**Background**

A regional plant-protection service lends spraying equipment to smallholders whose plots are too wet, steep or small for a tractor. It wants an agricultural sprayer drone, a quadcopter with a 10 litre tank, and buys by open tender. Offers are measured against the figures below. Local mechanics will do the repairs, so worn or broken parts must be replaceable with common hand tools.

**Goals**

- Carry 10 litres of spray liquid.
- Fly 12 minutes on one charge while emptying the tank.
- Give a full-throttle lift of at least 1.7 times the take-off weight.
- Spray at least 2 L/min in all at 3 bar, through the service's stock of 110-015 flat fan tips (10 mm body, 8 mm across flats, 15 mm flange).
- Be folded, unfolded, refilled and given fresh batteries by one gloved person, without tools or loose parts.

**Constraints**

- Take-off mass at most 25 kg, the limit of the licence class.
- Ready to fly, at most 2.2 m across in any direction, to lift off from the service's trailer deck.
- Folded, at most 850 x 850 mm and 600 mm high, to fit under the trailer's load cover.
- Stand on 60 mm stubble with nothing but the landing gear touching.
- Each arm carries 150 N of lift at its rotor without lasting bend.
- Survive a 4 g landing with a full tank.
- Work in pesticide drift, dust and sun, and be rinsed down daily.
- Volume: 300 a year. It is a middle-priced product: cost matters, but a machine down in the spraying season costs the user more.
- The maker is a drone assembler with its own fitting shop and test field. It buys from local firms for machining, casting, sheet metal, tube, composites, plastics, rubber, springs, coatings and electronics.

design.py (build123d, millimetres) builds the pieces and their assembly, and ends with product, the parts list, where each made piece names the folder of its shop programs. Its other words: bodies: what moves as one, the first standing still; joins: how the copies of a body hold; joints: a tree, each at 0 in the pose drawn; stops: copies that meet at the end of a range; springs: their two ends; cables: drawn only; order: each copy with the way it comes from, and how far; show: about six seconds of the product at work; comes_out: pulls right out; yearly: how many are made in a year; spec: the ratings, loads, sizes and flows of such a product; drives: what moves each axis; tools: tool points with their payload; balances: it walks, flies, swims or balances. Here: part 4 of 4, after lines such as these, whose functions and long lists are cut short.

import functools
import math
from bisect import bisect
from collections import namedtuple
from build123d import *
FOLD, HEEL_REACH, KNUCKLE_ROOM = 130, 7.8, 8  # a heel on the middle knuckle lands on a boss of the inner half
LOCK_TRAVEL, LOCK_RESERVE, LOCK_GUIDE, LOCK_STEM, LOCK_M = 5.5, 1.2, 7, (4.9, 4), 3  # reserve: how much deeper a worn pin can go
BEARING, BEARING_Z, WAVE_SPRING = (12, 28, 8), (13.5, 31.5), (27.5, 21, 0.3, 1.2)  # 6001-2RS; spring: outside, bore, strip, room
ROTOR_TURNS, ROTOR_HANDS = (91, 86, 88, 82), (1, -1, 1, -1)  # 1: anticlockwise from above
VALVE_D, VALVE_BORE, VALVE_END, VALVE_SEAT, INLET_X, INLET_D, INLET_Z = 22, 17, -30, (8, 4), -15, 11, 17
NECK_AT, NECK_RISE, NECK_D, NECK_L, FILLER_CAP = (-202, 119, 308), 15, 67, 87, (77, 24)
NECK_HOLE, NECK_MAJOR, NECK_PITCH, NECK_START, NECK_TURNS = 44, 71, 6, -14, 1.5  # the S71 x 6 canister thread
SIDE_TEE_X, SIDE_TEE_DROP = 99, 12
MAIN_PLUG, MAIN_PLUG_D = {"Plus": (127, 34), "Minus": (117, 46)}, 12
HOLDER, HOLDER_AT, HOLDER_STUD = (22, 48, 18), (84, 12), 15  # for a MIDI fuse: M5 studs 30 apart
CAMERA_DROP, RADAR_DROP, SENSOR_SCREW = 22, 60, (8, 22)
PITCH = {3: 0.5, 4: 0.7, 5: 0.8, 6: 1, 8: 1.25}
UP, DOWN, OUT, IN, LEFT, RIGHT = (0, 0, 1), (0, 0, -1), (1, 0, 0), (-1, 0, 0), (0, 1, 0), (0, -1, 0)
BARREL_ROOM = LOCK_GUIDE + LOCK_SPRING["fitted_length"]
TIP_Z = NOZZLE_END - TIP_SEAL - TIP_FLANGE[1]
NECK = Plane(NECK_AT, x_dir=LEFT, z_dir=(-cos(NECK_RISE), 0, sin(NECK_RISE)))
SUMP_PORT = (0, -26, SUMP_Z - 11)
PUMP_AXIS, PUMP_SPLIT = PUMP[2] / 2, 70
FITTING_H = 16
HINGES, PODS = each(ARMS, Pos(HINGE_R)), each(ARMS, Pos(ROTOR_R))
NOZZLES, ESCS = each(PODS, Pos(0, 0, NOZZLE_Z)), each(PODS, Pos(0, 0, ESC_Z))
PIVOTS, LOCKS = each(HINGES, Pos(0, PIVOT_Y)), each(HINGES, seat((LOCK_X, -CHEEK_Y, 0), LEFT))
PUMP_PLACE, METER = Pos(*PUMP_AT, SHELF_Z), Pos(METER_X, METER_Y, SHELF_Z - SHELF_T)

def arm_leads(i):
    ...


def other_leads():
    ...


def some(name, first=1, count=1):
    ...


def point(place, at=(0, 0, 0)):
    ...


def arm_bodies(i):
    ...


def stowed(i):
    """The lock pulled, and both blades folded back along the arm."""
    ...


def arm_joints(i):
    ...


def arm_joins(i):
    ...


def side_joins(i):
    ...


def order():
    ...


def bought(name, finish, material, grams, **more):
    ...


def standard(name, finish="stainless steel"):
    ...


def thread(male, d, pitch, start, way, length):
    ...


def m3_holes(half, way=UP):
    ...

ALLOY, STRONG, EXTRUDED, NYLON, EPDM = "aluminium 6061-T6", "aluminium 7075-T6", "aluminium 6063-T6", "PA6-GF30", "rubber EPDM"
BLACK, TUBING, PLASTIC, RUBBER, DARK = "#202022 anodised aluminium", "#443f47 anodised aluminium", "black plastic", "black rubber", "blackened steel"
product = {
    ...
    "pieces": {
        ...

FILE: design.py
        "Main tee": bought("push-in tee 8 mm with stem", PLASTIC, "acetal (POM)", 9),
        "Side tee": bought("push-in tee 6-8-6 mm with mounting boss", PLASTIC, "acetal (POM)", 9, threads=[thread(False, 3, PITCH[3], (0, 0, SIDE_TEE_DROP), DOWN, 8)]),
        "Terrain radar": bought("terrain radar 24 GHz, 12 V 2 W", PLASTIC, "PC", 55, threads=m3_holes(SENSOR_SCREW[1])),
        "Obstacle radar": bought("obstacle radar 77 GHz, 1 to 40 m, 12 V 2.5 W", PLASTIC, "PC", 65, threads=m3_holes(SENSOR_SCREW[1])),
        "Camera": bought("FPV camera 12 V 2 W", PLASTIC, "PC", 25, threads=m3_holes(SENSOR_SCREW[0])),
        "Flight controller": bought("flight controller with IMU, barometer and CAN hub, 5 V 3 W", "dark grey paint", ALLOY, 80),
        "Receiver": bought("radio and video link 2.4 GHz, 12 V 3 W", PLASTIC, "ABS", 35), "Satellite antenna": bought("GNSS receiver with compass, 5 V 0.5 W", "white plastic", "ABS", 35),
        "Power module": bought("power module 48 V to 5 V 3 A and 12 V 3 A", "dark grey paint", ALLOY, 40),
        "Foam pad": bought("double-sided damping foam pad 36 x 26 x 2", "grey foam", "foam", 0.5),
        "Main fuse": bought("MIDI fuse 150 A 58 V in its holder", PLASTIC, "PA6", 30, threads=[thread(False, 3, PITCH[3], (0, y, 0), UP, 7) for y in (-HOLDER_STUD, HOLDER_STUD)]),
        "Arm fuse": bought("MIDI fuse 70 A 58 V on two M5 board terminals", PLASTIC, "PA6", 14),
        "Arm socket": bought("XT90PW-M shrouded board socket, 90 A", "yellow plastic", "PA6", 8), "Arm plug": bought("XT90-F plug, 90 A", "yellow plastic", "PA6", 7),
        "Small socket": bought("XT30PW-F board socket, 15 A", "yellow plastic", "PA6", 1.5), "Small plug": bought("XT30-M plug, 15 A", "yellow plastic", "PA6", 1.5),
        "Plus socket": bought("AS150 anti-spark socket, red, 150 A", "red plastic", "PA6", 12), "Plus plug": bought("AS150 anti-spark plug, red, 150 A", "red plastic", "PA6", 12),
        "Minus socket": bought("AS150 socket, black, 150 A", PLASTIC, "PA6", 12), "Minus plug": bought("AS150 plug, black, 150 A", PLASTIC, "PA6", 12),
        "Battery": bought("lithium polymer pack 12S 44.4 V 8 Ah 25C, with protection board, thermistor and balance socket", "light grey plastic", "PVC", 2050),
        "Battery strap": bought("hook-and-loop strap 25 x 500", "black fabric", "fabric", 12),

        **{name: standard(size) for size, names in {
            "CLINCH M3": ["Hatch nut", "Bracket nut"], "STANDOFF M3x8": ["Standoff"],  # the hardened kind, which clinches into 7075
            "ISO7380 M3x5": ["Inner pin screw", "Outer pin screw"], "ISO7380 M3x6": ["Bracket screw", "Hatch screw", "Board screw", "Sensor screw", "Canopy screw", "Stem screw"],
            "ISO7380 M3x8": ["Spacer screw", "Shelf screw", "Side tee screw", "Holder screw"], "ISO7380 M3x10": ["Clip screw"], "ISO7380 M3x30": ["Pod screw"],
            "ISO7380 M4x8": ["Socket screw", "Pump screw", "Post screw", "Tray screw", "Foot screw", "Roof screw"], "ISO7380 M4x10": ["Hanger screw", "Saddle screw"],
            "ISO7380 M5x10": ["Shaft screw"], "ISO7380 M5x12": ["Mount screw"],
            "ISO4762 M3x10": ["Socket clamp screw", "Tank clamp screw"], "ISO4762 M3x12": ["Inner clamp screw", "Outer clamp screw"], "ISO4762 M3x16": ["Tee screw"],
            "ISO4762 M4x12": ["Hub screw"], "ISO4762 M4x20": ["Saddle bolt"], "ISO10511 M3": ["Tee nut"], "ISO7040 M5": ["Blade nut", "Pivot nut"],
        }.items() for name in names},
    },
    "bodies": {"frame": [], **{name: members for i in range(4) for name, members in arm_bodies(i).items()}, "pump shaft": ["Pump rotor-1"], "filler cap": ["Filler cap-1", "Cap gasket-1", "Cap tether-1"]},
    "joins": [*(join for i in range(4) for join in arm_joins(i)), *side_joins(0), *side_joins(1),
              *([clip, "Brace-1", "clamp"] for clip in some("Brace clip", 1, 2)), *([copy, "Lower plate-1", "snap"] for copy in [*some("Grommet", 1, 3), "Nose grommet-1"]),
              ["Canopy seal-1", "Lower plate-1", "glue"], *([pad, "Battery tray-1", "glue"] for pad in some("Pack pad", 1, 4)), *([pad, "Battery-1", "glue"] for pad in some("Pack pad", 5, 2)),
              ["Main tee-1", "Flow meter-1", "press"],  # a push-in collet holds the stem, and an O-ring seals it
              ["Sump bush-1", "Tank-1", "snap"], ["Strainer-1", "Sump bush-1", "press"],
              *([copy, "Lower plate-1", "press"] for copy in some("Standoff", 1, 4) + some("Bracket nut", 1, 2)),  # clinched: the sheet flows into a groove
              *([nut, "Top plate-1", "press"] for nut in some("Hatch nut", 1, 4)),  # clinched likewise
              # These plugs too are held by their sprung contacts, and pulled by hand
              *(join for pole in MAIN_PLUG for k in (1, 2) for join in ([f"{pole} socket-{k}", "Lower plate-1", "glue"], [f"{pole} plug-{k}", f"{pole} socket-{k}", "press"])),
              *(join for k in (1, 2) for join in ([f"Small socket-{k}", "Power board-1", "solder"], [f"Small plug-{k}", f"Small socket-{k}", "press"])),
              # The pads are self-adhesive on both sides, and the straps close by hook and loop
              *([f"Foam pad-{k}", copy, "glue"] for k, pair in enumerate([("Hatch-1", "Flight controller-1"), ("Hatch-1", "Receiver-1"), ("Hatch-1", "Satellite antenna-1"),
                                                                          ("Lower plate-1", "Power module-1")], 1) for copy in pair),
              *([strap, copy, "tie"] for strap in some("Battery strap", 1, 2) for copy in ("Battery-1", "Battery-2", "Battery tray-1"))],
    "joints": [*(joint for i in range(4) for joint in arm_joints(i)),
               {"name": "pump", "type": "hinge", "on": "frame", "moves": "pump shaft", "at": point(PUMP_PLACE, (PUMP_SPLIT, 0, PUMP_AXIS)), "axis": OUT},
               {"name": "filler cap", "type": "screw", "on": "frame", "moves": "filler cap", "at": NECK_AT, "axis": tuple(NECK.z_dir), "pitch": NECK_PITCH, "range": [0, 1260], "comes_out": True}],
    "stops": [*({"joint": f"fold {n}", "at": end, "between": [f"Outer hinge-{n}", f"Inner hinge-{n}"]} for n in range(1, 5) for end in (0, FOLD)),
              *({"joint": f"lock {n}", "at": end, "between": [f"Lock pin-{n}", f"{stop}-{n}"]} for n in range(1, 5) for end, stop in ((0, "Inner hinge"), (LOCK_TRAVEL, "Lock barrel")))],
    "springs": [{"copy": f"Lock spring-{n}", "from": [f"lock {n}", point(lock, (0, 0, LOCK_GUIDE))], "to": [f"arm {n}", point(lock, (0, 0, BARREL_ROOM))]} for n, lock in enumerate(LOCKS, 1)],
    "drives": [*({"joint": f"rotor {n}", "by": [f"Stator-{n}", f"Magnet ring-{n}"], "rated": 2.5, "peak": 5, "speed": 25200, "brake": False} for n in range(1, 5)),
               {"joint": "pump", "by": ["Pump motor-1", "Pump rotor-1"], "rated": 0.2, "peak": 0.45, "speed": 18000, "brake": False}],
    "tools": [{"on": "Tank-1", "at": (0, 0, 225), "payload_kg": 10}],
    "balances": True,
    # Rails. 44.4 V: two 12S packs in parallel, charged and fitted as a pair; in all 81 A in hover when full, 265 A for seconds.
    #   Each pack: its own pair of AS150 anti-spark plugs (the isolator), 150 A fuse, 8 AWG pair and two pads on the power board; 41 A in hover, 133 A peak.
    #   Each rotor: 70 A fuse and XT90 on the board, a 12 AWG pair in the arm, two bullet plugs, the 80 A controller in the pod, a three-pole plug to the motor;
    #   19 A in hover, 65 A peak; 4200 rpm and 123 N at full throttle. No brake, no encoder.
    #   Pump (own controller): 5 A fuse, XT30, the lead by the left front leg; 3.4 A. Power module: 3 A fuse, XT30; 1.2 A.
    # 5 V 3 A, from the power module: flight controller, satellite receiver, flow meter (the lead behind the tank; the pump's speed signal goes on from the meter by a short lead).
    # 12 V 3 A, from the power module through the controller's hub: radio link, camera, both radars.
    # A signal lead runs from the flight controller to each speed controller; disarming or a lost signal stops the motors.
    # Liquid: sump strainer, pump, flow meter, main tee, two 8 mm risers, two side tees, four 6 mm hoses, the nozzles: 4 x 0.6 L/min at 0.3 MPa.
    # The clear cables are polyurethane hoses; the grey and the black rubber ones have several cores, and their small plugs are left out
    "cables": [*(cable for i in range(4) for cable in arm_leads(i)), *other_leads()],
    "order": order(),
    "show": [{"move": {name: value for i in range(4) for name, value in stowed(i).items()}, "seconds": 0.8},
             {"move": {f"fold {n}": FOLD for n in range(1, 5)}, "seconds": 1.2}, {"move": {f"fold {n}": 0 for n in range(1, 5)}, "seconds": 1.2},
             {"move": {name: 0 for i in range(4) for name in stowed(i)}, "seconds": 0.8},
             {"move": {"pump": 2160, **{f"rotor {i + 1}": hand * 2160 for i, hand in enumerate(ROTOR_HANDS)}}, "seconds": 3, "steady": True}],
    "spec": {"grams": 14400, "volts": 44.4, "watts": 2750, "run_hours": 0.2,
             "flows": [{"of": "water", "bar": 3, "in": point(NOZZLES[0], (INLET_X, 0, INLET_Z + FITTING_H - 2)), "out": point(NOZZLES[0], (0, 0, TIP_Z - 7.5)), "bore": 0.8},
                       {"of": "water", "bar": 0, "in": point(NECK.location, (14, 0, -8)), "out": (0, SUMP_PORT[1] + 2, SUMP_PORT[2]), "bore": 5}],
             "loads": [{"on": "Tank-1", "newtons": 100, "way": DOWN}, *({"on": f"Motor base-{i + 1}", "newtons": 150, "way": UP, "at": point(PODS[i], (0, 0, BEARING_Z[1]))} for i in range(4))]},
}
